**Product**

A self-driving, battery-powered robot that carries parcels along city pavements.

**Who needs it and why**

- Couriers in dense districts, where vans can't stop and cargo bikes need a rider.
- They buy through dealers, who also maintain the fleet. Dealers must reach battery and electronics without lifting off the body.

**What it must do**

- Carry 50 kg: about twenty small parcels, 250 litres in all, the largest 300 x 250 x 400 mm.
- Work an 8-hour shift, rolling for half of it, on a 48 V system that suits the dealers' chargers.
- Travel at 5 km/h.
- Climb a 1 in 10 ramp fully laden, and stand on it without power.
- Cross kerb lips of 20 mm.
- Turn round within a 1.9 m circle, and pass a 1.1 m gap.
- Have 80 mm of ground clearance everywhere.
- Let depot staff load it, and recipients collect on a busy pavement. Opening it for a recipient may take at most 150 mm beside the robot.
- Look out from at least 0.9 m above the ground.
- Show passers-by, without words, that it has seen them or is giving way.

**Limits**

- 120 kg empty. Two people must be able to push it away when it is dead.
- Rain, road salt and full summer sun.
- Emergency stop to ISO 13850.

**Business**

- 100 a year.
- A premium product: reliability comes before price, but tooling must pay back at this volume.
- The maker has a general workshop for metal and plastics, with assembly and electrical benches. Regional suppliers offer casting, moulding, forging, extrusion, machining, sheet work, printing, coating, rubber parts and circuit boards.

---

**A long, narrow load that has to turn on the spot**

I start with weight. My parts add up to an estimated 138 kg, not 120, so I size everything for 188 kg laden: 188 x 9.81 / 4 = 461 N a wheel, if shared evenly. At a grip of 0.8, a tyre can push sideways with 369 N. Those two forces are my load case.

Twenty parcels in a narrow body give a wheelbase of 1,190 mm and a track of 524. Skid steering would be simplest, but each tyre's 369 N acts 595 mm from the middle, and the drive only 262 mm from it. That asks for 369 x 595 / 262 = 838 N a wheel, more than the tyre grips. Steering only the front can't turn it within 1.9 m. So all four wheels steer through 90 degrees each way. At 66 degrees every axle points at the robot's middle, and it sweeps a circle of about 1.7 m.

**Forty millimetres above the tyre**

I want a low floor for a steady load. The frame's top is at 310 mm and the tyre's at 270, which leaves no room for a kingpin and spring above the wheel. A crossed roller ring, 15 mm high, is therefore let 8 mm into the corner plate. A toothed disc turns under it and carries a leg down beside the tyre. The steering axis passes through the tyre's middle, so the wheel load puts no moment on the ring; the side force puts 369 N x 0.30 m = 110 N m.

The suspension hides in the wheel's inboard half: two 12 mm rods slide in blocks 140 mm apart. The wheel load lies 50 mm beside the rods, so by itself it would jam them only at a friction above 140 / (2 x 50) = 1.4. Two springs of 6 N/mm, compressed by 32 mm, carry 384 N. Travel is 30 mm down but only 10 up, the price of the low deck.

Turning a standing wheel takes about 461 N x 0.8 x 25 mm = 9 N m. A motor on the steering axis has no room, so it hangs beside the wheel and drives the disc by belt: 14 N m x 78/30 = 36 N m.

Each wheel has a direct hub motor, which needs no shaft through the steering. The ramp takes 184 N, and rolling at 2 % another 37, so each wheel needs 221 x 0.135 / 4 = 7.5 N m of its rated 10. At 118 rpm it does 6 km/h. Power-off brakes hold 4 x 20 N m, where the ramp asks for 25. The fixed 42CrMo4 axle is 20 mm thick with an 8 mm bore for the leads. It sees 461 N x 30 mm plus 369 N x 135 mm = 64 N m, or 83 MPa.

**Frame and skins for a hundred a year**

A self-supporting moulded body would need large moulds that 100 robots can't pay for. I weld a frame from 6061 tube, with a 60 mm spine and 40 mm cross tubes, and mill corner plates, legs and carriers. Welding distorts, so the tubes' holes for the plates are drilled and reamed afterwards, and dowels place each corner plate. One cross tube alone, under 461 N x 262 mm plus 369 N x 278 mm = 223 N m, would see about 62 MPa through its bolt holes.

The body frame is folded and welded 5052 sheet. Large ASA skins are vacuum-formed, which asks for draft and generous radii; flat ones are laser-cut, and the roof is bent hot over a form. The four corner pods are different: eight like halves a robot make 800 a year, enough for an injection mould. The lower halves only get weep holes drilled.

ASA grows about 0.85 mm more than aluminium over 300 mm in the sun, so I put shoulder screws in slots along the long panels.

**A door that stays close to the robot**

A hinged door 640 mm wide would sweep the pavement by its whole width. Mine swings on parallel links of 270 mm. It stands out at most 90 mm beyond the pods, then comes to rest further back. There it still overlaps the rear of its opening, so I stand the drive's post in that part. Between the shelves 360 mm stays clear, up to the door's upper link at a height of 700. The seal takes 25 N a metre over 2.2 m, and 55 N x 0.27 m = 15 N m; the worm drive gives 30. Its clutch slips at 38, so a caught hand may meet 38 / 0.27 = 141 N; a safety edge must still be added. Depot staff use a hatch at the tail.

**A face on a neck**

A fixed mast with a screen would put the sensors high enough, but it can't nod. I use a folding neck and a tilting head with a pixel face. Leaning fully forward, head and neck (4.6 and 3.0 kg, estimated) need about 9 N m; the worm drive gives 20. The head needs under 3 N m from a like drive. Worms hold without power, and slip clutches protect them from people. Lidars and cameras look out through a smoked band. The head's base hides the ground nearby, so each pod has a camera.

**Power, stops and cables**

Motors, gearmotors, brakes, bearings, battery, drivers, latches and sensors are bought. Each wheel's cable leaves the hollow axle and lies in the steering disc as a loose spiral of one and a half turns, which winds and unwinds. A blind-mate plug joins body and platform. Two stop buttons break two loops, each with its own contactor, and every motor lies behind both. The same buttons cut the brakes' 24 V, so the brakes close without software. To push a dead robot, one turns a key at the rear and holds a release button on the tail.

**Building and mending it**

The corners are built aside and bolted to the frame. Tray, battery, electronics, hull and deck follow. The body is finished separately with its right side open, set on two pins and held by four M8 bolts; then come right flank, door and pods. Battery and electronics box lift out through the cargo floor; the corner drivers are unscrewed from below, with the tub off. Belts are tensioned through plugged holes in the body's floor, but changing one means lifting the body.

**Check against the brief**

- Payload: not fully shown. All 50 kg over one floor opening gives about 36 MPa in the 2 mm cover; the shelves, meant for 200 N each, and fatigue at the spine's welds must be worked out.
- Volume: met, roughly 0.97 x 0.55 x 0.55 m = 290 litres, less 0.56 x 0.10 x 0.44 m = 25 for the door's post and links. The largest parcel passes the door with its 250 mm side upright.
- Empty mass: missed, about 138 kg against 120. Even the battery is only 14 kg, so no single part can give back 18: will the buyer take 138, or must frame, plates and skins be thinned and worked out again? The model has them unthinned.
- Speed: met, 6 km/h. Ramp, driving and holding: met, as worked above.
- Turning circle: met, 1.7 m. Gap: met, 0.98 m wide.
- Ground clearance: missed. The tub's screw heads keep 82 mm at full bump, but beside the wheels the legs' feet hang at 44, and at 34 then, and the guide rods at 37. Fully round spray shields would hang at 25, so I cut them off level with the feet, which lets in more spray. I ask the buyer whether 80 mm may hold for the hull alone; beside the wheels it would take another suspension, which the model doesn't have.
- Kerb lips: to be tested. Peak torque suffices, 461 N x 71 mm / (1 + 115/135) = 18 N m a wheel of 30, but 10 mm of upward travel will make them harsh, and the shock on axles and frame must be worked out first.
- Shift: to be tested. About 100 W throughout and 160 W more while rolling come to 1.4 kWh of 2.
- 48 V: met; the dealers have yet to say whether their chargers suit its 54.6 V, 15 A socket. Space beside the open door: met, 90 mm.
- View height: met, the lidars look out from above 1.0 m.
- Readable gestures, rain, salt and sun: to be tested.
- Pushing by two people: to be tested, at the higher mass.
- Emergency stop: to be assessed. With both buttons at the tail, neither could be reached from the front, so one sits in the nose, 622 mm above the ground. A cable under the roof joins it to the one on the tail, in both loops and in the brakes' 24 V.
- Access to battery and electronics: met, the battery's 530 x 200 mm pass a floor opening of 536 x 213.
- Cost: not costed; quotes for the tools must show whether they pay back.

Three weak spots remain. There is one hold, so each recipient can reach every parcel; I ask the buyer whether it needs locked compartments. The latches are rated at 1,500 N, but the front one hangs on a 1.5 mm flange: 1,500 N x 22 mm over its 213 mm gives 410 MPa, so it bends first and must become 2.5 mm thick, for 149 MPa. And the flanks are clamped at bulkhead and tail, 910 mm apart, so some 2.6 mm of growth must go into bowing until the bulkhead's screw holes become slots for shoulder screws.

design.py (build123d, millimetres) builds the pieces and their assembly, and ends with product, the parts list, where each made piece names the folder of its shop programs. Its other words: bodies: what moves as one, the first standing still; joins: how the copies of a body hold; joints: a tree, each at 0 in the pose drawn; stops: copies that meet at the end of a range; loops: pins that close a linkage; couples: gears, screws, belts and cables; followers: pushed along until they touch; rolls: how it runs on the floor; springs: their two ends; cables: drawn only; order: each copy with the way it comes from, and how far; show: about six seconds of the product at work; along: threaded on before the wire is fixed; bends: pressed aside as the other moves; limbs: a latch, tab or flap that bends as part of its piece; carries: the load of its use; yearly: how many are made in a year; spec: the ratings, loads, sizes and flows of such a product; drives: what moves each axis; tools: tool points with their payload. Part 1 of 6:

FILE: design.py
"""A four-wheel-steered parcel robot. The face looks toward -x;"left" is -y."""
import math
from functools import cache

from build123d import *


# ---------------------------------------------------------------- wheels and axes
WHEELBASE, TRACK = 1190, 524
TYRE_D, TYRE_W, SIDEWALL_R = 270, 144, 111
TYRE_BORE = 232
TREAD = [(126, 68, 22), (133, 50, 45), (TYRE_D / 2, 16, 200)]  # (radius, offset, fillet) from the shoulder to the crown
TYRE_GROOVES, GROOVE_W, GROOVE_DEPTH = (-33, -11, 11, 33), 3, 1.5
AXLE_Z = TYRE_D / 2
KING_X, KING_Y = WHEELBASE / 2, TRACK / 2
CAP_D, CAP_WALL, CAP_DEPTH = 212, 2.4, 12.5
CAP_CATCHES, CATCH_L, CAP_BEAD, LIP_LEAD = 8, 20, 0.8, (1.5, 4)
NOTCH_IN, NOTCH_OUT, NOTCH_TIP, NOTCH_MOUTH = 44, 100, 7, 30

# ---------------------------------------------------------------- platform skin
DECK_L, DECK_W, DECK_TOP, DECK_EDGE, DECK_T = 1400, 740, 312, 22, 2
DECK_NOTCH, DECK_NOTCH_X = [(22, 0), (22, 7), (11, 7), (11, 12)], (-357, 117)  # half of a notch in the deck's edge
BELLY_Z, CREASE_Z, COLLAR_Z, TUB_WALL, TUB_EDGE = 95, 192, 278, 3.2, 12  # the hull parts at its crease
HULL_GAP, HULL_SQUEEZE, HULL_LAP = 1, 0.3, (2, 7)  # the seal between them
WELL_R, WELL_DRAFT = 160, 3
SILL = [(309, BELLY_Z), (380, CREASE_Z), (371, 223), (352, COLLAR_Z)]  # (y, z) up the side
BUMPER = [(680, BELLY_Z), (728, CREASE_Z), (726, 244), (668, COLLAR_Z)]  # (x, z) up the end
SILL_X, SILL_TAPER, TUB_DRAFT, TUB_RUN_ON = 323, 26, 4, 8
GUIDE_T, GUIDE_TOP, BOND_LINE = 3, 289, 0.1
SIDE_GUIDE, END_GUIDE = (312, 326), (152, 100)  # half lengths of the lit bands, below and above
POD_R, POD_DEEP, POD_L, POD_H = 300, 65, 314, 180
POD_CENTRE, POD_ANGLE = (486, 194), 50
POD_FACE_H, POD_BEVEL, POD_WALL, POD_DRAFT = 112, 24, 2.5, 1.2  # two halves, with draft from a seam round the middle
POD_BAND_H, POD_BAND_L = 62, 296
LAMP_W, LAMP_H, LAMP_ANGLE, LAMP_RIBS, LAMP_RIB_PITCH, LAMP_FLUTES = 50, 48, 23, 9, 4, (-12, 0, 12)
LAMP_GASKET, WEEP_D, WEEP_ANGLES = (15, 5, 3), 6, (-26, 0, 26)  # the gasket's place on the lamp, its width and its wall; weep holes

# ---------------------------------------------------------------- body skin
BODY_Z, SKIN = 314, 3.5
NOSE_X, TAIL_X, SEAM_Y, RIM_Y, FLANK_Y, SEAM = -610, 695, 219, 240, 310, 1.5
RIM_EDGE, SHEET = 10, 3
BROW_Z, NOSE_SLOPE, CREST_X, ROOF_RISE, TAIL_TOP_X, TAIL_SLOPE = 709, 38, -325, 2.7, 532, 39
CREST_Z = BROW_Z + (CREST_X - NOSE_X) * math.tan(math.radians(NOSE_SLOPE))
TAIL_TOP_Z = CREST_Z + (TAIL_TOP_X - CREST_X) * math.tan(math.radians(ROOF_RISE))
TAIL_Z = TAIL_TOP_Z - (TAIL_X - TAIL_TOP_X) * math.tan(math.radians(TAIL_SLOPE))
HEM_Z = BODY_Z - 40  # the formed panels run on to here before they are trimmed
PROFILE = [(NOSE_X, HEM_Z, 0), (TAIL_X, HEM_Z, 0), (TAIL_X, TAIL_Z, 80), (TAIL_TOP_X, TAIL_TOP_Z, 60), (CREST_X, CREST_Z, 200), (NOSE_X, BROW_Z, 100)]
BEVELS = [8, 111, 152, 201, 232, 109]  # width of the flank's bevel along each side of PROFILE
FLAT_RADII = [0, 0, 45, 45, 60, 50]
FACET_TOP, FACET_X, FACET_FOOT_X, FACET_DEEP = 399, 303, 463, 25
NOSE_SEAM_Z = 591
ROOF_SEAM_X = -225
LIGHT_Z, LIGHT_W, LIGHT_TIP, LIGHT_PLAY = (426, 637), 25, 18, 0.6

# ---------------------------------------------------------------- neck and head skin
NECK_PIVOT, NECK_L, NECK_LEAN = (-426, 809), 235, 49.5
NECK_W, NECK_T, NECK_BEVEL = 120, 76, (16, 14)
HEAD_PIVOT = (NECK_PIVOT[0] - NECK_L * math.cos(math.radians(NECK_LEAN)), NECK_PIVOT[1] + NECK_L * math.sin(math.radians(NECK_LEAN)))
RECESS_SLOPE, RECESS_Y, RECESS_FLOOR_Y, RECESS_EDGE = 27, 176, 122, 14
BLOCK_W, BLOCK_FRONT, BLOCK_REAR, BLOCK_TOP, BLOCK_FOOT = 150, -53, 64, 16, -24
BLOCK_NOTCH = (22, 11)
RECESS_LIP, RECESS_FLOOR, RECESS_CREST = (-572, 738), (-100, 78), (-324, 923)
HEAD_X, HEAD_Z, BAND_Z, LID_Z, HEAD_TOP = -563, 948, 968, 1054, 1066
BAND_L, BAND_W, BAND_CORNER, BAND_DRAFT, BAND_WALL = 482, 456, 70, 25, 2
LID_EDGE, LID_WALL = [(17.5, LID_Z - 8), (16, LID_Z + 3), (9, HEAD_TOP)], 2.8  # the brim's hem and bevel: (out from the band, z)
GAITER_D, GAITER_X, GAITER_T = 240, 7, 2  # the disc under the head, round the neck
FACE_Z, LENS_T = 984, 8
MOUTH = [(75, 0), (75, 25), (92, 25), (92, 46), (56, 46), (56, 20)]  # half of the smile, across and up the band
EYE, EYE_AT = 22, (18, 45)

# ---------------------------------------------------------------- hub motor; w runs outboard from the tyre's middle
RIM_T, RIM_FACE, RIM_MOUTH, RIM_BEND = 2.5, 59.5, -64, 6
WHEEL_PCD, WHEEL_BOLTS = 84, 4
SHELL_D, SHELL_WAIST, SHELL_W, SHELL_FLANGE_W, SHELL_PILOT, WEB_W, BOSS_W = 154, 145, 6, 21, 56, 48, 64
MAGNET_D, STATOR_D, CORE_W, WINDING, SLOTS, MAGNETS = 138, 124, (16, 42), 4, 18, 20
BACK_IRON, MAGNET_W, AIR_GAP = 4.2, 14, 0.6
COVER_W, COVER_PCD, COVER_SCREWS, COVER_BOSS = (2, 8), 146, 6, (54, -16)
WHEEL_BEARING = (20, 42, 12)  # 6004
WHEEL_SEAT_R = WHEEL_BEARING[1] / 2 - 0.01  # N7: the outer ring turns
CIRCLIP, CIRCLIP_GROOVE = (37, 1.75), (44.5, 1.85)  # DIN 472, 42: diameter and width
COLLAR_W, BEARING_FLOAT = 4, 0.5  # the inboard bearing locates the wheel; the outboard one floats on the axle
SEAL = (25, 35, 7)
AXLE_BORE, AXLE_END, AXLE_THREAD, STATOR_SEAT, AXLE_COLLAR = 8, -75, 16, 25, 27
AXLE_WASHER = (17, 30, 3)  # ISO 7089, 300 HV: 360 mm2 bear on the carrier
LEAD_W, LEAD_D, LEAD_BORE = 10, 8, 6.5
AXLE_KEY, AXLE_KEY_W, AXLE_KEY_SEAT, KEYWAY = (6, 6, 20), -44, 6.5, 12.8  # DIN 6885
STATOR_KEY, STATOR_KEY_W, STATOR_KEY_SEAT, STATOR_KEYWAY = (8, 7, 20), sum(CORE_W) / 2, 8.5, 15.8  # DIN 6885
BRAKE_D, ARMATURE_T, ARMATURE_PCD, BRAKE_GAP = 100, 4.5, 78, 0.3
ARMATURE_LEAF, LEAF_T, ARMATURE_SHIM = (64, 92), 0.5, 1  # the shim is chosen to set the gap within 0.05
V_RING = (13.5, 7, 6)  # VS-100: fitted width, width of its body, height
HALL_R, HALL_SPAN, HALL_PITCH, BOARD_T = (41, 63.5), 134, 60, 1.6  # 60 degrees are three slots, and 240 electrical degrees
HALL_BODY, HALL_SEAT_R, HALL_LEGS = (1.5, 4, 3.2), 60.3, (-1.27, 0, 1.27)  # flat TO-92

# ---------------------------------------------------------------- suspension
BUMP, DROOP = 10, 30  # the deck lies close over the tyres, so most of the travel is droop
CARRIER_W, CARRIER_FLANGE, CARRIER_Z, CARRIER_HALF, HUB_HALF, SEAT_Z = (-62, -30), 6, (96, 173), 46, 17, 132
BRAKE_HOLES = (10, 30)
ROD_D, ROD_A, ROD_W, ROD_Z, ROD_SCREW_Z, BUSH_D = 12, 34, -50, (37, 233), 114, 14
WIPER_D, WIPER_W, SPRING_SEAT = 16, 3, (12.2, 24, 1)  # a wiper lies at each end of each bush
ROD_BLOCK_T, ROD_BLOCK_W, LOWER_BLOCK, UPPER_BLOCK, ROD_BLOCK_SCREW = 14, (-80, -40), 62, 188, 17
SPRING_WIRE, SPRING_D, SPRING_COILS, SPRING_FREE = 2.7, 22.7, 11, 87
SPRING_TOP, BUSH_L = UPPER_BLOCK - SPRING_SEAT[2], ROD_BLOCK_T - 2 * WIPER_W
BUFFER_D, DROOP_BUFFER_H, BUMP_BUFFER_H = 14, 26, 32
SLEEVE_D, SLEEVE_L = 16, SPRING_TOP - SEAT_Z - BUMP
LEG_HALF, LEG_W, LEG_Z, LEG_TOE, LEG_TOE_H = 44, (-90, -78), (44, 281), -66, 6
LEG_WINDOW, LEG_SCREWS, LEG_SCREW_W, LEG_HEAD, LEG_HEAD_H = (14, 88, 172), (-21, -7, 7, 21), -81, -76, 22
WHEEL_CABLE_D, CLIP_AT, CLIP_REACH, CLIP_LEAN, CLIP_T = 7, (27, 230), 10, 31, 1
SHIELD_D, SHIELD_T, SHIELD_SCREWS = 220, 2, [(0, 75), (0, 222)]

# ---------------------------------------------------------------- steering
RING = (35, 66, 95, 15)  # crossed roller ring CRBD 03515 A: bore, race, outside, width
RING_Z, RING_PCD, RING_SCREWS, RING_SHOULDERS = 291, (45, 83), 8, (59, 74)
DISC_Z, DISC_WEB, DISC_RIM_R, DISC_RIM_H = LEG_Z[1], 9, 92, 14
BELT_Z, BELT_W, BELT_T, BELT_PITCH, PITCH_LINE = DISC_Z + 1, 12, 2.4, 8, 0.686
DISC_TEETH, PULLEY_TEETH = 78, 30
GAP_DEPTH, GAP_ROOT, GAP_FLANK, GAP_TIP = 3.6, 2.6, 7, 1  # groove H8M to ISO 13050
CROWN_RELIEF, CROWN_ROOM, DISC_POCKET_W, DISC_SKIN = (32, 58), 4, 40, 3
SPIRAL_R, SPIRAL_TURNS, SPIRAL_EXIT, EXIT_ANGLE = (56, 80), 1.5, (74, -28), 252  # of the wheel's cable
DISC_R = DISC_TEETH * BELT_PITCH / (2 * math.pi) - PITCH_LINE
PULLEY_R = PULLEY_TEETH * BELT_PITCH / (2 * math.pi) - PITCH_LINE
BELT_CENTRES, BELT_ANGLE = 215.3, 33  # for a belt of 880
BELT_LEAN = math.degrees(math.asin((DISC_R - PULLEY_R) / BELT_CENTRES))
MOTOR_AT = (KING_X - BELT_CENTRES * math.cos(math.radians(BELT_ANGLE)), KING_Y - BELT_CENTRES * math.sin(math.radians(BELT_ANGLE)))
MOUNT_Z, MOUNT_FLOOR, MOUNT_POCKET, MOUNT_SCREWS = 262, 6, 44, [(22, 47), (22, -47), (52, 0)]
GEARBOX, GEARBOX_PILOT, GEARBOX_PCD, GEARBOX_SHAFT = 60, 40, 52, 14
PULLEY_Z, PULLEY_HUB, SET_SCREW_Z = MOUNT_Z + 8, 32, 4.8
GUARD_T, GUARD_DROP, GUARD_WALL, GUARD_ROOM = 1.5, 18, 18, (104, 44)
GUARD_OUT, GUARD_ENDS, GUARD_POST_OUT, GUARD_POST_ALONG = 120, (-20, 200), 108, (23, 70)  # across and along a span of the belt

# ---------------------------------------------------------------- frame
FRAME_TOP, PLATE_T = DECK_TOP - DECK_T, 12
PLATE_Z = FRAME_TOP - PLATE_T
SPINE, SPINE_L, RAIL, RAIL_L, RAIL_Y = (60, 60, 2), 1270, (30, 60, 2), 720, 295
TUBE, CROSS_X, LEDGE_X, LEDGE_L = (40, 40, 3), 325, (530, 600), 140  # cross tubes and ledges run through the spine
TUBE_CORNER, CROSS_CORNER, WINDOW_PLAY = 0.5, 4, 0.2
CROSS_Y = RAIL_Y - RAIL[0] / 2
CROSS_BOLTS, LEDGE_BOLT, CROSS_DOWEL, LEDGE_DOWEL, DOWEL = (110, 245), 48, 212, 62, (6, 16)
PLATE_BOLTS = [*[(CROSS_X, y) for y in CROSS_BOLTS], *[(x, LEDGE_BOLT) for x in LEDGE_X]]
CRUSH_SLEEVE, CLAMP_BAR = (8.4, 15, TUBE[1] - TUBE[2]), (TUBE[0], 20, 10)  # each plate bolt passes the whole tube, and pulls on its side walls
PLATE_DOWELS = [(CROSS_X, CROSS_DOWEL), (LEDGE_X[1], LEDGE_DOWEL)]
DECK_SCREW, BODY_PIN, COLLAR_SCREWS = (CROSS_X, 180), (578, 135), [(575, 84), (408, 250)]
REAR_BOLT, FRONT_BOLT = (450, 250), (CROSS_X, 145)  # the front pair lies just inside the service hole
STAY_WEB_Y, STAY_BOLTS, STAY_NUTS, STAY_FOOT_Y, STAY_NOSE = -14, (495, 565), (612, 656), -30, 722
RELEASE_PACK, RELEASE_AT, RELEASE_PITCH = (100, 60, 30), (628, 158), 60
PIN_D, PIN_H, SOCKET_AT, SOCKET_D = 16, 20, (-400, 53), 28
CONNECTOR_FLANGE, CONNECTOR_TAPS, CONNECTOR_HEAD_D = (54, 34, 5), [(-21, 0), (21, 0)], 7
TONGUE_X, TONGUE_HALF, TONGUE_T, POD_FLANGE_X, POD_FLANGE_T, NUT_BAR_T = 262, 76, 7, 205, 3, 3  # the tongue is rebated, so that the pod's fixing clears the belt
POD_Z = FRAME_TOP - TONGUE_T / 2
POD_SCREWS, BRACKET_SCREWS = [(213, -55), (213, 55)], [(250, -35), (250, 35)]
LAMP_BACK, LAMP_SCREW, CAMERA_BACK = 276, (12, 17), 268
TRAY_L, TRAY_T, TRAY_TOP, TRAY_LIP, TRAY_SCREWS, TRAY_SCREW_Z = 590, 3, 296, 28, (-240, 0, 240), 276
TRAY_Z = BELLY_Z + TUB_WALL
TRAY_FLOOR = TRAY_Z + TRAY_T
TUB_SCREWS, DRAIN_AT, DRAIN_D = [(x, y) for x in (-250, 0, 250) for y in (-256, 256)], (330, 150), 8
BATTERY, BATTERY_X, BATTERY_Y, BATTERY_FEET = (490, 200, 143), 16, -136, (256, 70)
DRIVER, DRIVER_AT, DRIVER_PITCH, DRIVER_SOCKET, SOCKET_PITCH = (110, 70, 28), (150, 176), 80, (16, 14), 25
BOX, BOX_Y, BOX_T, BOX_LIP, ISOLATOR_H = (400, 200, 104), 138, 1.5, 18, 15
BOX_Z = TRAY_FLOOR + ISOLATOR_H
BOX_FEET, LID_SCREWS, GROMMET_D = (180, 80), (BOX[0] / 2 + 11, 70), 16
BOX_PORTS, POD_PORTS = [(-55, 60), (0, 60), (55, 60)], [(27.5, 86), (82.5, 86)]  # (y, z) in each end wall
SPARE_PORT, DATA_PORT, BRAKE_PORT, SHUNT_PORT = (-82.5, 86), (-27.5, 86), (-82.5, 60), (82.5, 34)
GASKET_T, LID_GAP, LID_SKIRT, DISTRIBUTOR = 3, 2, 12, (60, 70, 70)
BOARD, BOARD_AT, BOARD_HOLES, BOARD_LIFT = (120, 80), (-96, 40), (55, 35), 10
BOARD_PLUGS = {"supply": (-38, -32), "body": (-50, -10), "pods": (-50, 18), "contactor 1": (21, -32), "contactor 2": (40, -32), "computer": (52, 18)}
COMPUTER_AT, CONVERTER_AT, FUSE_AT, DISTRIBUTOR_AT, CONTACTORS_AT = (35, 35), (-95, -50), (140, -55), (130, 27), [(70, -55), (5, -55)]
COMPUTER, POD_HUB_AT = (110, 100, 55), (-177, 0)

# ---------------------------------------------------------------- body frame and doors
FRAME_T, NUT_H = 2, 8
STAND_OFF = SKIN + NUT_H  # from the outer skin to the frame
FLOOR_Y, BULKHEAD_X, SHELF_Z, SHELF_X, SHELF_LIP, UPSTAND = 268, -290, 640, (-70, 290), 40, 25  # between the shelves the hold has its full height
COAMING_X, COAMING_Z, THRESHOLD_Z = (-520, 600), 342, 410  # the floor's sides are folded up behind the flanks' hems, and on into sills
LEFT_SILL_NUTS = [(-110, 20), (85, 20), (280, 20)]  # (x, up the facet)
RIGHT_SILL_NUTS, SILL_WINDOWS = [(-110, 68), (-10, 20), (85, 68), (185, 20), (280, 68)], [(-85, 60), (110, 255), (305, 490)]
JAMB_X, JAMB_FLANGE, JAMB_NUT, FRONT_JAMB_NUTS, REAR_JAMB_NUTS = (-200, 515), 32, 18, (530,), (440, 600)
SLIDE_SLOT, SLIDE_SHOULDER, SLIDE_HEAD = (12, 7.5), (6, FRAME_T + 0.2), (13, 2.5)  # in the sun, ASA grows 0.85 more than aluminium in 300
HEM_SEAL, HEM_SQUEEZE, JAMB_SEAL_Y, APRON = (3, 5), 0.3, (221, 228), (1.5, 14)
SHELF_ANGLE = (30, 20, 2)
FLOOR_HOLE, FLOOR_SCREWS = (-252, 284, 32, 245), [(x, y) for x in (-230, 15, 260) for y in (-255, 255)]
SERVICE_HOLE, SERVICE_Z, SERVICE_SCREWS = (400, 240), 460, (212, 100)
FRONT_NUTS = [(y, z) for y in (-150, 150) for z in (350, 565)]
NOSE_NUTS = [(-150, 622), (150, 622)]
FLANK_NUT_X, FLANK_NUT_Z, WING_NUT_Z, WING = -270, (440, 570), (400, 690), 70
ROOF_NUT_X, ROOF_RAIL, ROOF_RAIL_Y, ROOF_RAIL_X = (-300, 0, 300), (50, 40, 2), 230, (-280, 505)
ROOF_NUT_Y, ROOF_SEAL_Y, ROOF_LAP = 194, (208, 229), 24
BOW_X, BOW, BOW_HALF = (-270, -95, 80, 255), (18, 31, 1.5), 175  # along the rails from their middle; flange, depth and thickness
ANTENNA, ANTENNA_X = (80, 15), 160  # under the roof, between two bows
DOOR_X, DOOR_Z, DOOR_R, DOOR_GAP = (-150, 490), (415, 880), 25, 2.5  # the open door's arms stay over 25 from every edge of the opening
DOOR_LINER, DOOR_LINER_T, DOOR_LINER_EDGE = 22, 2.2, (12, 24)  # depth, wall, and its flange's edges from the door's
DOOR_PIVOT, LINK_L, LINK_ANGLE, LINK_SWING, LINK_PITCH, LINK_PITCH_ANGLE = (362, 248), 270, 180, 135, 130, 202.5  # arm and link stay 27 apart
ARM_T, ARM_W, ARM_TIP_W, ARM_Z, DOOR_SHAFT_D, STOP_REACH = 6, 30, 17, (446, 700), 18, 42
POST_Y, POST_X, POST_HEAD_X, POST_RIB, POST_RIB_Z = 182, (290, 376), (228, 416), 30, (330, 660)
POST_TOP, POST_TIE = ARM_Z[1] + ARM_T + 1 + SHEET, 50  # the head is this wide where it meets the rear jamb
DOOR_WORM, DOOR_WORM_PCD, DOOR_WORM_ANGLE = (68, 27, 42, 120), 58, -45  # housing, worm's offset, motor's diameter and length
HATCH_TOP, HINGE_AT, HINGE_Z, HATCH_HOLE = 800, (TAIL_X + 6, 205), (400, 720), (160, 340, 775)
LINER_T, LINER_H, LINER_PLAY, PULL_SLOT, PULL_AT = 1.5, 16, 7, (70, 20), (-195, 700)
LATCH, LATCH_TAPS, LATCH_GAP, DOOR_LATCH_X, REAR_LATCH, HATCH_LATCH_Y = (56, 30, 26), [(-20, 0), (20, 0)], 35, -105, (395, 540), -115
SHELF_END, DOOR_SQUEEZE = TAIL_X - SKIN - LINER_T - LATCH_GAP, 0.4
STOP_Y, STOP_D, BUTTON_NUT_H = 100, 22, 7.5
FRONT_STOP_AT = (0, 622)  # (y, z) in the nose; the other stop button is on the tail's slope
LOCK_AT, RELEASE_BUTTON_AT = (-15, -160), (-15, 160)  # on the tail's slope

# ---------------------------------------------------------------- inside neck and head
NECK_WALL, NECK_SIDE, NECK_END = 3.5, 10, 32
NECK_BEARING = (15, 28, 7)  # 6902
NECK_SEAT_D = NECK_BEARING[1] - 0.02  # N7
PIVOT_L, PIVOT_FLATS, PIVOT_KEY, CHEEK_Y = 138, 12, (5, 5, 30), NECK_W / 2 + 1
PIVOT_SHOULDER = CHEEK_Y - 0.25  # the flats begin inside the shims
WORM_D, WORM_W, WORM_SCREWS = 54, 44, [(-20, -9), (-20, 9)]
BLOCK_SCREWS = [(a, y) for a in (-36, 48) for y in (-68, 68)]
BLOCK_THROAT, BLOCK_SILL, BLOCK_EDGE = -46, 56, 8
KNUCKLE_R, KNUCKLE_ENDS, KNUCKLE_FOOT, KNUCKLE_EDGE = -BLOCK_THROAT - 1, (-33, 22), 26, 2.5
FLAP_T, FLAP_REACH, FLAP_SQUEEZE = 2, 12, 0.4
CUP, CUP_DEPTH, CUP_WALL, CUP_FLANGE, CUP_DRAIN, CUP_PORT = (-50, 62, 80), 50, 2, 12, (-32, -52), (-13, 21, 26)
HOSE, HOSE_BEND, HOSE_END = (8, 11), 40, 260
BASE_FLOOR, BASE_RIM, BASE_BEVEL, NECK_SLOT, LUG_ENDS, LUG_T = 3, 11, 9, (-72, 86, 71), (-90, 104), 14
LUG_SCREWS, POSTS, CAMERA_AT = (-82, 96), (70, 110), (178, 114)  # the cameras stand out of the lidars' line
LIDAR, LIDAR_Y, LIDAR_PITCH = (62, 62, 58), 140, 40  # one on each side, to look past the display
DISPLAY, FACE_SCREW_Y = (192, 64, 12), 60
HEAD_HUB, HUB_X, HUB_PITCH = (90, 36, 24), 135, 60
LUG_WINDOWS = [(-42, -19, 18), (46, -19, 20)]


# ================================================================ sketch helpers
def sin(degrees):
    return math.sin(math.radians(degrees))


def cos(degrees):
    return math.cos(math.radians(degrees))


def tan(degrees):
    return math.tan(math.radians(degrees))


def polar(radius, angle, centre=(0, 0)):
    return centre[0] + radius * cos(angle), centre[1] + radius * sin(angle)


def circle_of(diameter, count, start=0):
    """Hole centres on a pitch circle."""
    return [polar(diameter / 2, start + 360 * k / count) for k in range(count)]


def four(x, y):
    """A point and its mirror images in both axes."""
    return [(x, y), (-x, y), (-x, -y), (x, -y)]


def oblong(x0, x1, y0, y1, radius=0):
    return [(x0, y0, radius), (x1, y0, radius), (x1, y1, radius), (x0, y1, radius)]


def mirrored(half):
    """Corners on the +x side, from the bottom up, and their images on the -x side."""
    return [*half, *[(-c[0], *c[1:]) for c in reversed(half)]]


def outline(corners, plane=Plane.XY):
    """A face through corners (x, y) or (x, y, fillet radius)."""
    points, ends = [Vector(c[0], c[1]) for c in corners], []
    for k, (point, corner) in enumerate(zip(points, corners)):
        radius = corner[2] if len(corner) > 2 else 0
        back, on = (points[k - 1] - point).normalized(), (points[(k + 1) % len(points)] - point).normalized()
        half = back.get_angle(on) / 2
        middle = point + (back + on).normalized() * (radius / sin(half) - radius) if radius else None
        ends.append((point + back * (radius / tan(half)), middle, point + on * (radius / tan(half))))
    edges = []
    for (start, middle, end), (following, _, _) in zip(ends, ends[1:] + ends[:1]):
        if middle is not None:
            edges.append(Edge.make_three_point_arc(start, middle, end))
        if (following - end).length > 1e-4:
            edges.append(Edge.make_line(end, following))
    face = Face(Wire(edges))
    return plane * (face if face.normal_at().Z > 0 else -face)


def disc(diameter, at=(0, 0), plane=Plane.XY):
    return plane * Pos(*at) * Face(Wire.make_circle(diameter / 2))


def inset(corners, by):
    """Anticlockwise corners with each side moved inward, by one distance or by one for each side."""
    by = by if isinstance(by, list) else [by] * len(corners)
    points, moved = [Vector(c[0], c[1]) for c in corners], []
    for k, (point, corner) in enumerate(zip(points, corners)):
        a, b = (point - points[k - 1]).normalized(), (points[(k + 1) % len(points)] - point).normalized()
        turn = a.cross(b).Z
        point = point + (b * by[k - 1] - a * by[k]) / turn
        radius = corner[2] if len(corner) > 2 else 0
        moved.append((point.X, point.Y, radius and max(radius - math.copysign(1, turn) * (by[k - 1] + by[k]) / 2, 0.5)))
    return moved


def level(z):
    return Plane.XY.offset(z)


def side(y):
    """The x-z plane at y; it looks toward -y."""
    return Plane.XZ.offset(-y)


def across(x):
    """The y-z plane at x; it looks toward +x."""
    return Plane.YZ.offset(x)


def lathe(profile):
    """A (radius, z) profile, ready to revolve about z."""
    return outline(profile, Plane.XZ)


def holes(plane, points, diameter, depth):
    """Flat-ended holes into the part, from a plane that looks out of it."""
    extrude([disc(diameter, p, plane) for p in points], amount=depth, dir=-plane.z_dir, mode=Mode.SUBTRACT)


def tapped(plane, points, size, depth, pitch=None):
    """Blind tapped holes: the thread at its major diameter, and the tap drill's run-on."""
    pitch = pitch or PITCH[size]
    holes(plane, points, size, depth)
    holes(plane, points, size - pitch, depth + 2 * pitch)


def countersunk(plane, points, size, depth):
    """Clearance holes for ISO 10642 screws."""
    holes(plane, points, CLEARANCE[size], depth)
    for p in points:
        loft([disc(2.24 * size, p, plane), disc(size, p, plane.offset(-0.62 * size))], mode=Mode.SUBTRACT)


def slot(length, width, at=(0, 0), angle=0, plane=Plane.XY):
    return plane * Pos(*at) * Rot(0, 0, angle) * outline(oblong(-length / 2, length / 2, -width / 2, width / 2, width / 2))


def bend_radius(thickness):
    return 4 if thickness >= 3 else 2


def bent(path, thickness, radii=None):
    """The section of a bent sheet that lies to the left of path."""
    points, near, far = [Vector(*p) for p in path], [], []
    for k, point in enumerate(points):
        a = (point - points[k - 1] if k else points[1] - point).normalized()
        b = (points[k + 1] - point).normalized() if k + 1 < len(points) else a
        shift = Vector(-a.Y - b.Y, a.X + b.X) * (thickness / (1 + a.dot(b)))
        inner = radii[k] if radii else bend_radius(thickness)
        turn = a.cross(b).Z
        own, other = (0, 0) if abs(turn) < 1e-9 else (inner + thickness, inner) if turn > 0 else (inner, inner + thickness)
        near.append((point.X, point.Y, own))
        far.append((point.X + shift.X, point.Y + shift.Y, other))
    return near + far[::-1]


def fold(path, thickness, plane, start, end):
    """Adds a length of bent sheet, from start to end along the plane's normal."""
    extrude(outline(bent(path, thickness), plane.offset(start)), amount=end - start, dir=plane.z_dir)


def underside(z):
    """The x-y plane at z, looking down: its y is the piece's -y."""
    return Plane((0, 0, z), x_dir=(1, 0, 0), z_dir=(0, 0, -1))


def flipped(points):
    return [(p[0], -p[1], *p[2:]) for p in points]


def turned_about(points, angle, centre=(0, 0)):
    """Points of a frame that is turned by angle and lies at centre."""
    return [(centre[0] + p[0] * cos(angle) - p[1] * sin(angle), centre[1] + p[0] * sin(angle) + p[1] * cos(angle), *p[2:]) for p in points]


PITCH = {3: 0.5, 4: 0.7, 5: 0.8, 6: 1, 8: 1.25}
CLEARANCE = {3: 3.4, 4: 4.5, 5: 5.5, 6: 6.6, 8: 9}


# ================================================================ outer forms, from which the panels are cut
def flank_sections(wall):
    """(half width, outline) of the flank at its seam, its rim and its flat, wall inside its outer face."""
    rise = FLANK_Y - RIM_Y
    flat = inset(PROFILE, [b + wall * (math.hypot(rise, b) - b) / rise for b in BEVELS])
    return [(SEAM_Y + SEAM / 2, inset(PROFILE, [0, *[wall - 0.5] * 5])),
            (RIM_Y - 0.65 * wall, inset(PROFILE, [2, *[wall + 0.6] * 5])),
            (FLANK_Y - wall, [(x, z, r and r - wall / 4) for (x, z, _), r in zip(flat, FLAT_RADII)])]


@cache
def flank_form(wall):
    """The left flank: a skirt, a bevel and a flat, less the facet at its foot."""
    sections = flank_sections(wall)
    with BuildPart() as form:
        loft([outline(corners, side(-y)) for y, corners in sections], ruled=True)
        fillet([e for e in form.edges() if abs(e.center().Y + sections[1][0]) < 0.01 and e.center().Z > HEM_Z + 3], RIM_EDGE - wall)
        grow = (FACET_TOP - HEM_Z + 10) / (FACET_TOP - BODY_Z)
        face_y, foot_y, foot_x = wall - FLANK_Y, wall - FLANK_Y + FACET_DEEP * grow, FACET_X + (FACET_FOOT_X - FACET_X) * grow
        foot = [(-foot_x - 32, face_y - 5), (foot_x + 32, face_y - 5), (FACET_X, foot_y), (-FACET_X, foot_y)]
        head = [(-FACET_X - 32, face_y - 5), (FACET_X + 32, face_y - 5), (FACET_X, face_y), (-FACET_X, face_y)]
        loft([outline(foot, level(HEM_Z - 10)), outline(head, level(FACET_TOP))], ruled=True, mode=Mode.SUBTRACT)
    return form.part


BLOCK_PLANE = Plane((NECK_PIVOT[0], 0, NECK_PIVOT[1]), x_dir=(cos(RECESS_SLOPE), 0, sin(RECESS_SLOPE)), z_dir=(-sin(RECESS_SLOPE), 0, cos(RECESS_SLOPE)))
NOSE_PLANE = Plane((NOSE_X, 0, BROW_Z), x_dir=(cos(NOSE_SLOPE), 0, sin(NOSE_SLOPE)), z_dir=(-sin(NOSE_SLOPE), 0, cos(NOSE_SLOPE)))


def on_block(along, up):
    """(x, z) of a point given along the recess floor from the neck's pivot, and above it."""
    point = BLOCK_PLANE.from_local_coords((along, 0, up))
    return point.X, point.Z


def on_nose(corners):
    """Corners (x, z) as seen from the nose panel, whose slope is its x-y plane."""
    points = [NOSE_PLANE.to_local_coords(Vector(c[0], 0, c[1])) for c in corners]
    return [(p.X, p.Z, *c[2:]) for p, c in zip(points, corners)]


@cache
def recess_form(wall):
    """The scoop in the nose, in the nose's own frame."""
    lip, rear = on_block(RECESS_FLOOR[0], BLOCK_FOOT), on_block(RECESS_FLOOR[1], BLOCK_FOOT)
    beyond = lambda a, b, k: (a[0] + (b[0] - a[0]) * k, a[1] + (b[1] - a[1]) * k)
    section = on_nose([beyond(lip, RECESS_LIP, 1.8), lip, rear, beyond(rear, RECESS_CREST, 1.6)])
    (x0, z0), (x1, z1) = section[1:3]
    floor = Plane((x0, 0, z0), x_dir=(0, 1, 0), z_dir=(x1 - x0, 0, z1 - z0))
    flare = (RECESS_Y - RECESS_FLOOR_Y) / 55
    with BuildPart() as form:
        extrude(outline(inset(section, -wall), side(0)), amount=300, both=True)
        vee = mirrored([(RECESS_FLOOR_Y - 30 * flare, -30), (RECESS_FLOOR_Y + 170 * flare, 170)])
        extrude(outline(inset(vee, -wall), floor), amount=500, both=True, mode=Mode.INTERSECT)
        lid = form.faces().sort_by(Axis.Z)[-1]
        fillet([e for e in form.edges() if e.center().Z < 10 or e not in lid.edges()], RECESS_EDGE + wall)
    return form.part


@cache
def nose_form(wall):
    with BuildPart() as form:
        extrude(outline(on_nose(inset(PROFILE, wall)), side(0)), amount=RIM_Y + 60, both=True)
        add(recess_form(wall), mode=Mode.SUBTRACT)
    return form.part


@cache
def tub_form(wall, upper, well_r=WELL_R):
    """The platform's hull below its crease, or above it, with the four wheel wells; it runs on past the crease, where it is trimmed."""
    way = 1 if upper else -1
    mouth, far = CREASE_Z - way * TUB_RUN_ON, COLLAR_Z if upper else BELLY_Z
    depths = [(z, way * (z - CREASE_Z)) for z in (mouth, far)]

    def section(points):
        (a, z0), (b, z1) = points[1], points[1 + way]
        rim = (a + (b - a) * (mouth - z0) / (z1 - z0), mouth)
        corners = mirrored([rim, *points[2:]] if upper else [points[0], rim])
        return inset(corners, [0 if k == (len(corners) - 1 if upper else 1) else wall for k in range(len(corners))])

    end_x = BUMPER[1][0] + 10
    end_y = SILL[1][0] - (end_x - SILL_X) * tan(SILL_TAPER)
    tip_y = SILL[1][0] + SILL_X * tan(SILL_TAPER)
    plan = [(end_x, -end_y), (end_x, end_y), (0, tip_y), (-end_x, end_y), (-end_x, -end_y), (0, -tip_y)]
    with BuildPart() as form:
        extrude(outline(section(SILL), across(0)), amount=800, both=True)
        extrude(outline(section(BUMPER), side(0)), amount=500, both=True, mode=Mode.INTERSECT)
        loft([outline(inset(plan, wall + depth * tan(TUB_DRAFT)), level(z)) for z, depth in depths], mode=Mode.INTERSECT)
        well = lathe([(0, mouth), *[(well_r + wall + depth * tan(WELL_DRAFT), z) for z, depth in depths], (0, far)])
        for x, y in four(KING_X, KING_Y):
            revolve(Pos(x, y) * Rot(0, 0, math.copysign(90, y)) * well, Axis((x, y, 0), (0, 0, 1)), mode=Mode.SUBTRACT)
        fillet([e for e in form.edges() if way * (e.center().Z - mouth) > 0.01], TUB_EDGE - wall)
    return form.part


def pod_plan(outer, inner, end, radius, z):
    """A pod's outline at height z, about the centre of its arc: each face set in by so much."""
    half = POD_L / 2 - end
    far, near = POD_R - outer, POD_R - POD_DEEP + inner
    with BuildSketch(level(z)) as plan:
        Circle(far)
        Circle(near, mode=Mode.SUBTRACT)
        Rectangle(2 * POD_R, 2 * half, align=(Align.MIN, Align.CENTER), mode=Mode.INTERSECT)
        fillet(plan.vertices(), radius)
    return plan.sketch.face()


@cache
def pod_form(wall):
    """Half a pod, from its seam (z = 0) up."""
    face, top = POD_FACE_H / 2, POD_H / 2
    lean = face * tan(POD_DRAFT)
    knee, brow = wall * 0.3, wall * 0.5
    with BuildPart() as form:
        loft([pod_plan(wall, wall, wall, 12 - wall, 0),
              pod_plan(wall + lean, wall + lean, wall + lean, 11 - wall, face - knee),
              pod_plan(wall + 13, wall + 12, wall + 9, 11 - wall, top - 14 - knee),
              pod_plan(brow + POD_BEVEL, brow + POD_BEVEL, brow + POD_BEVEL, 7 - brow, top - wall)], ruled=True)
    return form.part


def head_plan(z, by=0, radius=10):
    """The head's octagon at height z, on the slope of its band, set in by so much."""
    x, y, c = BAND_L / 2, BAND_W / 2, BAND_CORNER
    top = mirrored([(x - c, -y), (x, c - y), (x, y - c), (x - c, y)])
    return [(px, py, radius) for px, py, _ in inset(top, (LID_Z - z) * tan(BAND_DRAFT) + by)]


# ================================================================ standard parts
@cache
def make_screw(standard, size, length):
    """ISO 4762 cap, ISO 7380 button or ISO 10642 countersunk head, with its hexagon socket."""
    r = size / 2
    cap = {3: 5.5, 4: 7, 5: 8.5, 6: 10, 8: 13}[size] / 2
    button = {3: 5.7, 4: 7.6, 5: 9.5, 6: 10.5, 8: 14}[size] / 2
    head = {4762: [(r, 0), (cap, 0), (cap, 0.9 * size), (cap - 0.1 * size, size), (0, size)],
            7380: [(r, 0), (button, 0), (button, 0.08 * size), (0.75 * button, 0.36 * size), (0.42 * size, 0.55 * size), (0, 0.55 * size)],
            10642: [(r, -0.62 * size), (1.12 * size, 0), (0, 0)]}[standard]
    with BuildPart() as screw:
        revolve(lathe([(0, -length), (0.8 * r, -length), (r, 0.1 * size - length), *head]), Axis.Z)
        socket = circle_of((0.92 if standard == 4762 else 0.72) * size, 6)
        extrude(outline(socket, level(head[-1][1])), amount=-0.35 * size, mode=Mode.SUBTRACT)
    return screw.part


@cache
def make_nut(size, flats, height):
    with BuildPart() as nut:
        extrude(outline(circle_of(flats / cos(30), 6)), amount=height)
        holes(level(height), [(0, 0)], size, height)
    return nut.part


@cache
def make_lock_nut():
    """ISO 7040 M6."""
    with BuildPart() as nut:
        add(make_nut(6, 10, 5.2))
        revolve(lathe([(3, 5.2), (4.7, 5.2), (4, 7), (3, 7)]), Axis.Z)
    return nut.part


@cache
def make_set_screw(size, length):
    """ISO 4026; its top face is z = 0."""
    with BuildPart() as screw:
        revolve(lathe([(0, -length), (0.38 * size, -length), (size / 2, 0.12 * size - length), (size / 2, 0), (0, 0)]), Axis.Z)
        extrude(outline(circle_of(0.58 * size, 6)), amount=-0.6 * size, mode=Mode.SUBTRACT)
    return screw.part


@cache
def make_ring(bore, outside, width):
    """A bush, seal, shim, spacer or inner bearing ring."""
    with BuildPart() as ring:
        extrude(disc(outside), amount=width)
        holes(level(width), [(0, 0)], bore, width)
    return ring.part


@cache
def make_outer_ring(race, outside, width):
    land = (race + outside) / 4
    with BuildPart() as ring:
        revolve(lathe([(race / 2 + 0.1, 0.3), (land, 0.3), (land, 0), (outside / 2, 0), (outside / 2, width), (land, width), (land, width - 0.3), (race / 2 + 0.1, width - 0.3)]), Axis.Z)
    return ring.part


@cache
def make_flanged(bore, shank, length, flange, height):
    """A clinch nut, rivet nut or flanged bush: the flange stands on z = 0, the shank goes down."""
    with BuildPart() as part:
        revolve(lathe([(bore / 2, -length), (shank / 2, -length), (shank / 2, 0), (flange / 2, 0), (flange / 2, height), (bore / 2, height)]), Axis.Z)
    return part.part


@cache
def make_rod(diameter, length):
    with BuildPart() as rod:
        extrude(disc(diameter), amount=length)
        chamfer(rod.edges().filter_by(GeomType.CIRCLE), 0.3)
    return rod.part


@cache
def make_key(width, height, length):
    """DIN 6885 A, lying along x on z = 0."""
    with BuildPart() as key:
        extrude(slot(length, width), amount=height)
    return key.part


@cache
def make_case(length, width, height, pitch, size=4, fins=0):
    """A bought electronic unit on z = 0, with two tapped holes under it."""
    with BuildPart() as case:
        extrude(outline(oblong(-length / 2, length / 2, -width / 2, width / 2, 4)), amount=height)
        for k in range(fins):
            x = (k - (fins - 1) / 2) * length / (fins + 1)
            extrude(outline(oblong(x - 2.5, x + 2.5, -width, width), level(height)), amount=-6, mode=Mode.SUBTRACT)
        holes(underside(0), [(-pitch / 2, 0), (pitch / 2, 0)], size, 8)
    return case.part


# ================================================================ wheel and hub motor: the axle is z, outboard is +z
@cache
def make_tyre():
    """Solid rubber, vulcanised on its blasted and primed rim, with a lip outboard that the cap snaps behind."""
    bore, half, lip, lip_w = TYRE_BORE / 2, TYRE_W / 2, CAP_D / 2 + 0.05, RIM_FACE + CAP_WALL + 0.02
    groove = lip + CAP_BEAD + 0.1
    with BuildPart() as tyre:
        revolve(lathe([(bore, -half), *[(r, -w, f) for r, w, f in TREAD], *TREAD[::-1], (SIDEWALL_R, half), (lip + LIP_LEAD[0], half), (lip, half - LIP_LEAD[1]),
                       (lip, lip_w), (groove, lip_w - CAP_BEAD - 0.1), (groove, 0), (bore, 0)]), Axis.Z)
        revolve(lathe([(0, RIM_MOUTH), (bore, RIM_MOUTH), (bore, RIM_FACE, RIM_BEND + RIM_T), (0, RIM_FACE)]), Axis.Z, mode=Mode.SUBTRACT)
        for w in TYRE_GROOVES:
            root = TYRE_D / 2 - GROOVE_DEPTH - max(abs(w) - TREAD[-1][1], 0) / 17
            revolve(lathe(oblong(root, TYRE_D, w - GROOVE_W / 2, w + GROOVE_W / 2)), Axis.Z, mode=Mode.SUBTRACT)
    return tyre.part


WHEEL_HOLES = circle_of(WHEEL_PCD, WHEEL_BOLTS, 45)


@cache
def make_rim():
    """A spun cup; the inside of its face is z = 0, and it opens toward +z."""
    with BuildPart() as rim:
        path = [(SHELL_PILOT / 2 + 0.1, -RIM_T), (TYRE_BORE / 2, -RIM_T), (TYRE_BORE / 2, RIM_FACE - RIM_T - RIM_MOUTH)]
        revolve(lathe(bent(path, RIM_T, [0, RIM_BEND, 0])), Axis.Z)
        holes(level(0), WHEEL_HOLES, CLEARANCE[6], RIM_T)
    return rim.part


@cache
def cap_form(wall):
    r = CAP_D / 2 - wall
    with BuildPart() as form:
        revolve(lathe([(0, 0), (r, 0), (r - 0.4, CAP_DEPTH - wall, 3.5 - wall), (0, CAP_DEPTH - wall)]), Axis.Z)
    return form.part


@cache
def make_wheel_cap():
    """A cross with four notches; eight bevelled catches snap behind the tyre's lip."""
    reach = math.sqrt(NOTCH_OUT ** 2 - NOTCH_MOUTH ** 2)
    notch = [(NOTCH_IN, -NOTCH_TIP, 5), (reach, -NOTCH_MOUTH, 3), (NOTCH_OUT + 2, 0, 60), (reach, NOTCH_MOUTH, 3), (NOTCH_IN, NOTCH_TIP, 5)]
    r, span = CAP_D / 2, math.degrees(2 * CATCH_L / CAP_D)
    catch = lathe([(r - 1, 0), (r + CAP_BEAD, 0), (r + CAP_BEAD - 0.05, CAP_WALL - CAP_BEAD), (r - 0.05, CAP_WALL), (r - 1, CAP_WALL)])
    with BuildPart() as cap:
        add(cap_form(0))
        for k in range(CAP_CATCHES):
            revolve(catch.rotate(Axis.Z, 360 * k / CAP_CATCHES - span / 2), Axis.Z, span)
        add(cap_form(CAP_WALL), mode=Mode.SUBTRACT)
        extrude([outline(turned_about(notch, a), level(CAP_DEPTH)) for a in range(0, 360, 90)], amount=-CAP_WALL - 0.5, mode=Mode.SUBTRACT)
    return cap.part


COVER_HOLES = circle_of(COVER_PCD, COVER_SCREWS)
ARMATURE_HOLES, ARMATURE_RIVETS = circle_of(ARMATURE_PCD, 3, 30), circle_of(ARMATURE_PCD, 3, 90)
OUTER_BEARING_W, INNER_BEARING_W = WEB_W, COLLAR_W - WHEEL_BEARING[2]
SHELL_OUTSIDE = [(SHELL_PILOT / 2 - 1, BOSS_W), (SHELL_PILOT / 2, BOSS_W - 1), (SHELL_PILOT / 2, RIM_FACE - RIM_T), (SHELL_WAIST / 2 - 1, RIM_FACE - RIM_T),
                 (SHELL_WAIST / 2, RIM_FACE - RIM_T - 1), (SHELL_WAIST / 2, SHELL_FLANGE_W + 2), (SHELL_D / 2, SHELL_FLANGE_W), (SHELL_D / 2, SHELL_W)]
SHELL_INSIDE = [(MAGNET_D / 2 + 0.5, SHELL_W), (MAGNET_D / 2, SHELL_W + 0.5), (MAGNET_D / 2, CORE_W[1]), (MAGNET_D / 2 - 2, CORE_W[1]), (MAGNET_D / 2 - 2, WEB_W),
                (WHEEL_SEAT_R + 0.5, WEB_W), (WHEEL_SEAT_R, WEB_W + 0.5), (WHEEL_SEAT_R, WEB_W + WHEEL_BEARING[2]), (18, WEB_W + WHEEL_BEARING[2]), (18, BOSS_W - 2.5)]


@cache
def make_motor_shell():
    with BuildPart() as shell:
        revolve(lathe([(0, BOSS_W), *SHELL_OUTSIDE, *SHELL_INSIDE, (0, SHELL_INSIDE[-1][1])]), Axis.Z)
        holes(level(RIM_FACE - RIM_T), WHEEL_HOLES, 6, RIM_FACE - RIM_T - WEB_W)
        tapped(underside(SHELL_W), COVER_HOLES, 4, 10)
    return shell.part

COVER_BACK = [(COVER_BOSS[0] / 2 - 1, COVER_BOSS[1]), (COVER_BOSS[0] / 2, COVER_BOSS[1] + 1), (COVER_BOSS[0] / 2, COVER_W[0]), (SHELL_D / 2 - 0.5, COVER_W[0]), (SHELL_D / 2, COVER_W[0] + 0.5), (SHELL_D / 2, SHELL_W)]
COVER_SPIGOT = [(MAGNET_D / 2 - 0.52, COVER_W[1]), (MAGNET_D / 2 - 0.02, COVER_W[1] - 0.5), (MAGNET_D / 2 - 0.02, SHELL_W), (SHELL_D / 2, SHELL_W)]
COVER_BORE = [(WHEEL_SEAT_R + 0.5, COVER_W[1]), (WHEEL_SEAT_R, COVER_W[1] - 0.5), (WHEEL_SEAT_R, INNER_BEARING_W), (SEAL[1] / 2, INNER_BEARING_W), (SEAL[1] / 2, COVER_BOSS[1])]


@cache
def make_motor_cover():
    with BuildPart() as cover:
        revolve(lathe([*COVER_BACK, *COVER_SPIGOT[-2::-1], *COVER_BORE]), Axis.Z)
        holes(level(COLLAR_W + CIRCLIP_GROOVE[1]), [(0, 0)], *CIRCLIP_GROOVE)
        holes(level(SHELL_W), COVER_HOLES, CLEARANCE[4], 6)
        holes(level(COVER_W[1]), ARMATURE_HOLES, 4, 6)
    return cover.part


@cache
def make_circlip():
    with BuildPart() as clip:
        revolve(lathe(oblong(CIRCLIP[0] / 2, CIRCLIP_GROOVE[0] / 2, 0, CIRCLIP[1])), Axis.Z, 335)
    return clip.part


@cache
def make_magnet_ring():
    """Back iron with twenty magnets."""
    seat = MAGNET_D / 2 - BACK_IRON
    magnet = oblong(STATOR_D / 2 + AIR_GAP, seat + 0.5, -MAGNET_W / 2, MAGNET_W / 2)
    with BuildPart() as ring:
        revolve(lathe(oblong(seat, MAGNET_D / 2 - 0.03, *CORE_W)), Axis.Z)
        extrude([outline(turned_about(magnet, 360 * k / MAGNETS), level(CORE_W[0])) for k in range(MAGNETS)], amount=CORE_W[1] - CORE_W[0])
    return ring.part


HALL_ANGLES, HALL_W = (-HALL_PITCH, 0, HALL_PITCH), CORE_W[0] - WINDING
HALL_LEG_R, HALL_END = HALL_SEAT_R + HALL_BODY[0] / 2, CORE_W[0] + 1 + HALL_BODY[2]


@cache
def make_stator():
    """A laminated core with eighteen wound teeth, on a pressed spider; three slot mouths are notched for the Hall sensors."""
    w0, w1 = CORE_W
    r, hub = STATOR_D / 2, STATOR_SEAT / 2
    with BuildPart() as stator:
        revolve(lathe([(hub, w0), (hub + 7, w0), (hub + 7, 27), (r - 22, 27), (r - 22, w0), (r - 20, w0), (r - 20, w0 - WINDING), (r - 4, w0 - WINDING), (r - 4, w0), (r, w0),
                       (r, w1), (r - 4, w1), (r - 4, w1 + WINDING), (r - 20, w1 + WINDING), (r - 20, w1), (r - 22, w1), (r - 22, 31), (hub + 7, 31), (hub + 7, w1), (hub, w1)]), Axis.Z)
        extrude([outline(turned_about(oblong(r - 3, r + 1, -1.5, 1.5), 360 * k / SLOTS), level(w0)) for k in range(SLOTS)], amount=w1 - w0, mode=Mode.SUBTRACT)
        notch = oblong(HALL_SEAT_R, r + 1, -HALL_BODY[1] / 2 - 0.05, HALL_BODY[1] / 2 + 0.05)
        extrude([outline(turned_about(notch, a), level(w0)) for a in HALL_ANGLES], amount=HALL_END - w0, mode=Mode.SUBTRACT)
        extrude(outline(oblong(0, STATOR_KEYWAY, -STATOR_KEY[0] / 2, STATOR_KEY[0] / 2), level(w0)), amount=w1 - w0, mode=Mode.SUBTRACT)
    return stator.part


@cache
def make_hall_board():
    with BuildPart() as board:
        revolve(lathe(oblong(*HALL_R, 0, BOARD_T)).rotate(Axis.Z, -HALL_SPAN / 2), Axis.Z, HALL_SPAN)
        holes(level(BOARD_T), [p for a in HALL_ANGLES for p in turned_about([(HALL_LEG_R, y) for y in HALL_LEGS], a)], 0.75, BOARD_T)
    return board.part


@cache
def make_hall_sensor():
    """Stands on its legs in a slot's mouth, 0.8 from the magnets."""
    thick, wide, high = HALL_BODY
    with BuildPart() as sensor:
        extrude(outline(oblong(HALL_SEAT_R, HALL_SEAT_R + thick, -wide / 2, wide / 2), level(HALL_END)), amount=-high)
        extrude([disc(0.65, (HALL_LEG_R, y), level(HALL_END)) for y in HALL_LEGS], amount=HALL_W - BOARD_T - 0.3 - HALL_END)
    return sensor.part


AXLE_R, STATOR_R, AXLE_RELIEF = WHEEL_BEARING[0] / 2 - 0.007, STATOR_SEAT / 2 + 0.02, 6.8  # g6 under the bearings and in the carrier, r6 under the stator
AXLE_SHOULDER = WEB_W - BEARING_FLOAT
AXLE_INBOARD = [(AXLE_THREAD / 2 - 1.2, AXLE_END), (AXLE_THREAD / 2, AXLE_END + 1.2), (AXLE_THREAD / 2, -61), (AXLE_RELIEF, -61), (AXLE_RELIEF, -58), (AXLE_R - 0.5, -58), (AXLE_R, -57.5),
                (AXLE_R, COLLAR_W), (AXLE_COLLAR / 2, COLLAR_W)]
AXLE_OUTBOARD = [(AXLE_R - 0.5, WEB_W + WHEEL_BEARING[2]), (AXLE_R, WEB_W + WHEEL_BEARING[2] - 0.5), (AXLE_R, AXLE_SHOULDER), (STATOR_SEAT / 2 - 0.4, AXLE_SHOULDER), (STATOR_R, AXLE_SHOULDER - 1.5),
                 (STATOR_R, CORE_W[0]), (AXLE_COLLAR / 2, CORE_W[0])]


@cache
def make_axle():
    """Fixed and hollow: the motor's leads come out of its inboard end."""
    with BuildPart() as axle:
        revolve(lathe([(0, AXLE_END), *AXLE_INBOARD, *AXLE_OUTBOARD[::-1], (0, AXLE_OUTBOARD[0][1])]), Axis.Z)
        holes(underside(AXLE_END), [(0, 0)], AXLE_BORE, AXLE_OUTBOARD[0][1] - AXLE_END)
        holes(across(AXLE_COLLAR / 2), [(0, LEAD_W)], LEAD_D, AXLE_COLLAR / 2)
        extrude(slot(AXLE_KEY[2], AXLE_KEY[0], (0, AXLE_KEY_W), 90, across(AXLE_KEY_SEAT)), amount=6, mode=Mode.SUBTRACT)
        extrude(slot(STATOR_KEY[2], STATOR_KEY[0], (0, STATOR_KEY_W), 90, across(STATOR_KEY_SEAT)), amount=6, mode=Mode.SUBTRACT)
    return axle.part


SPACER_L, SPACER_BORE = INNER_BEARING_W - CARRIER_W[1], WHEEL_BEARING[0] + 0.1


@cache
def make_axle_spacer():
    """Clamps the inner bearing to the carrier; the lip seal runs on it."""
    with BuildPart() as spacer:
        revolve(lathe([(SPACER_BORE / 2, 0), (SEAL[0] / 2, 0), (SEAL[0] / 2, SPACER_L - 0.5), (SEAL[0] / 2 - 0.3, SPACER_L), (SPACER_BORE / 2, SPACER_L)]), Axis.Z)
    return spacer.part


LEAF_W = COVER_W[0] - ARMATURE_SHIM - LEAF_T
ARMATURE_W = LEAF_W - ARMATURE_T


@cache
def make_brake_armature():
    """Hangs on its leaf by three rivets. The heads of the leaf's screws lie free in its holes, so it can jump the gap."""
    with BuildPart() as armature:
        revolve(lathe(oblong(COVER_BOSS[0] / 2 + 1, BRAKE_D / 2, ARMATURE_W, LEAF_W)), Axis.Z)
        holes(level(LEAF_W), ARMATURE_HOLES, 10, ARMATURE_T)
        extrude([disc(4, p, level(LEAF_W)) for p in ARMATURE_RIVETS], amount=LEAF_T)
        extrude([disc(7, p, level(LEAF_W + LEAF_T)) for p in ARMATURE_RIVETS], amount=0.8)
    return armature.part


@cache
def make_armature_spring():
    """A ring leaf, screwed to the motor's cover between the rivets: it carries the torque, and draws the armature back."""
    with BuildPart() as leaf:
        revolve(lathe(oblong(ARMATURE_LEAF[0] / 2, ARMATURE_LEAF[1] / 2, LEAF_W, LEAF_W + LEAF_T)), Axis.Z)
        holes(level(LEAF_W + LEAF_T), ARMATURE_HOLES, 4.1, LEAF_T)
        holes(level(LEAF_W + LEAF_T), ARMATURE_RIVETS, 4, LEAF_T)
    return leaf.part


@cache
def make_brake_magnet():
    face, recess = ARMATURE_W - BRAKE_GAP, COVER_BOSS[0] / 2 + 2
    with BuildPart() as magnet:
        revolve(lathe([(16, CARRIER_W[1]), (BRAKE_D / 2, CARRIER_W[1]), (BRAKE_D / 2, face), (recess, face), (recess, COVER_BOSS[1] - 2), (16, COVER_BOSS[1] - 2)]), Axis.Z)
        holes(underside(CARRIER_W[1]), four(*BRAKE_HOLES), 5, 10)
    return magnet.part


@cache
def make_brake_seal():
    """A V-ring, stretched on the brake's magnet. Its lip runs on the motor's cover, and shuts armature and gap in."""
    width, body, height = V_RING
    r, face = BRAKE_D / 2, COVER_W[0] + 0.2
    back, front = COVER_W[0] - width, COVER_W[0] - width + body
    with BuildPart() as seal:
        revolve(lathe([(r - 0.1, back), (r + 3, back), (r + height, front), (r + 3.2, front), (r + height + 1, face), (r + height - 0.4, face), (r + 1.4, front), (r - 0.1, front)]), Axis.Z)
    return seal.part
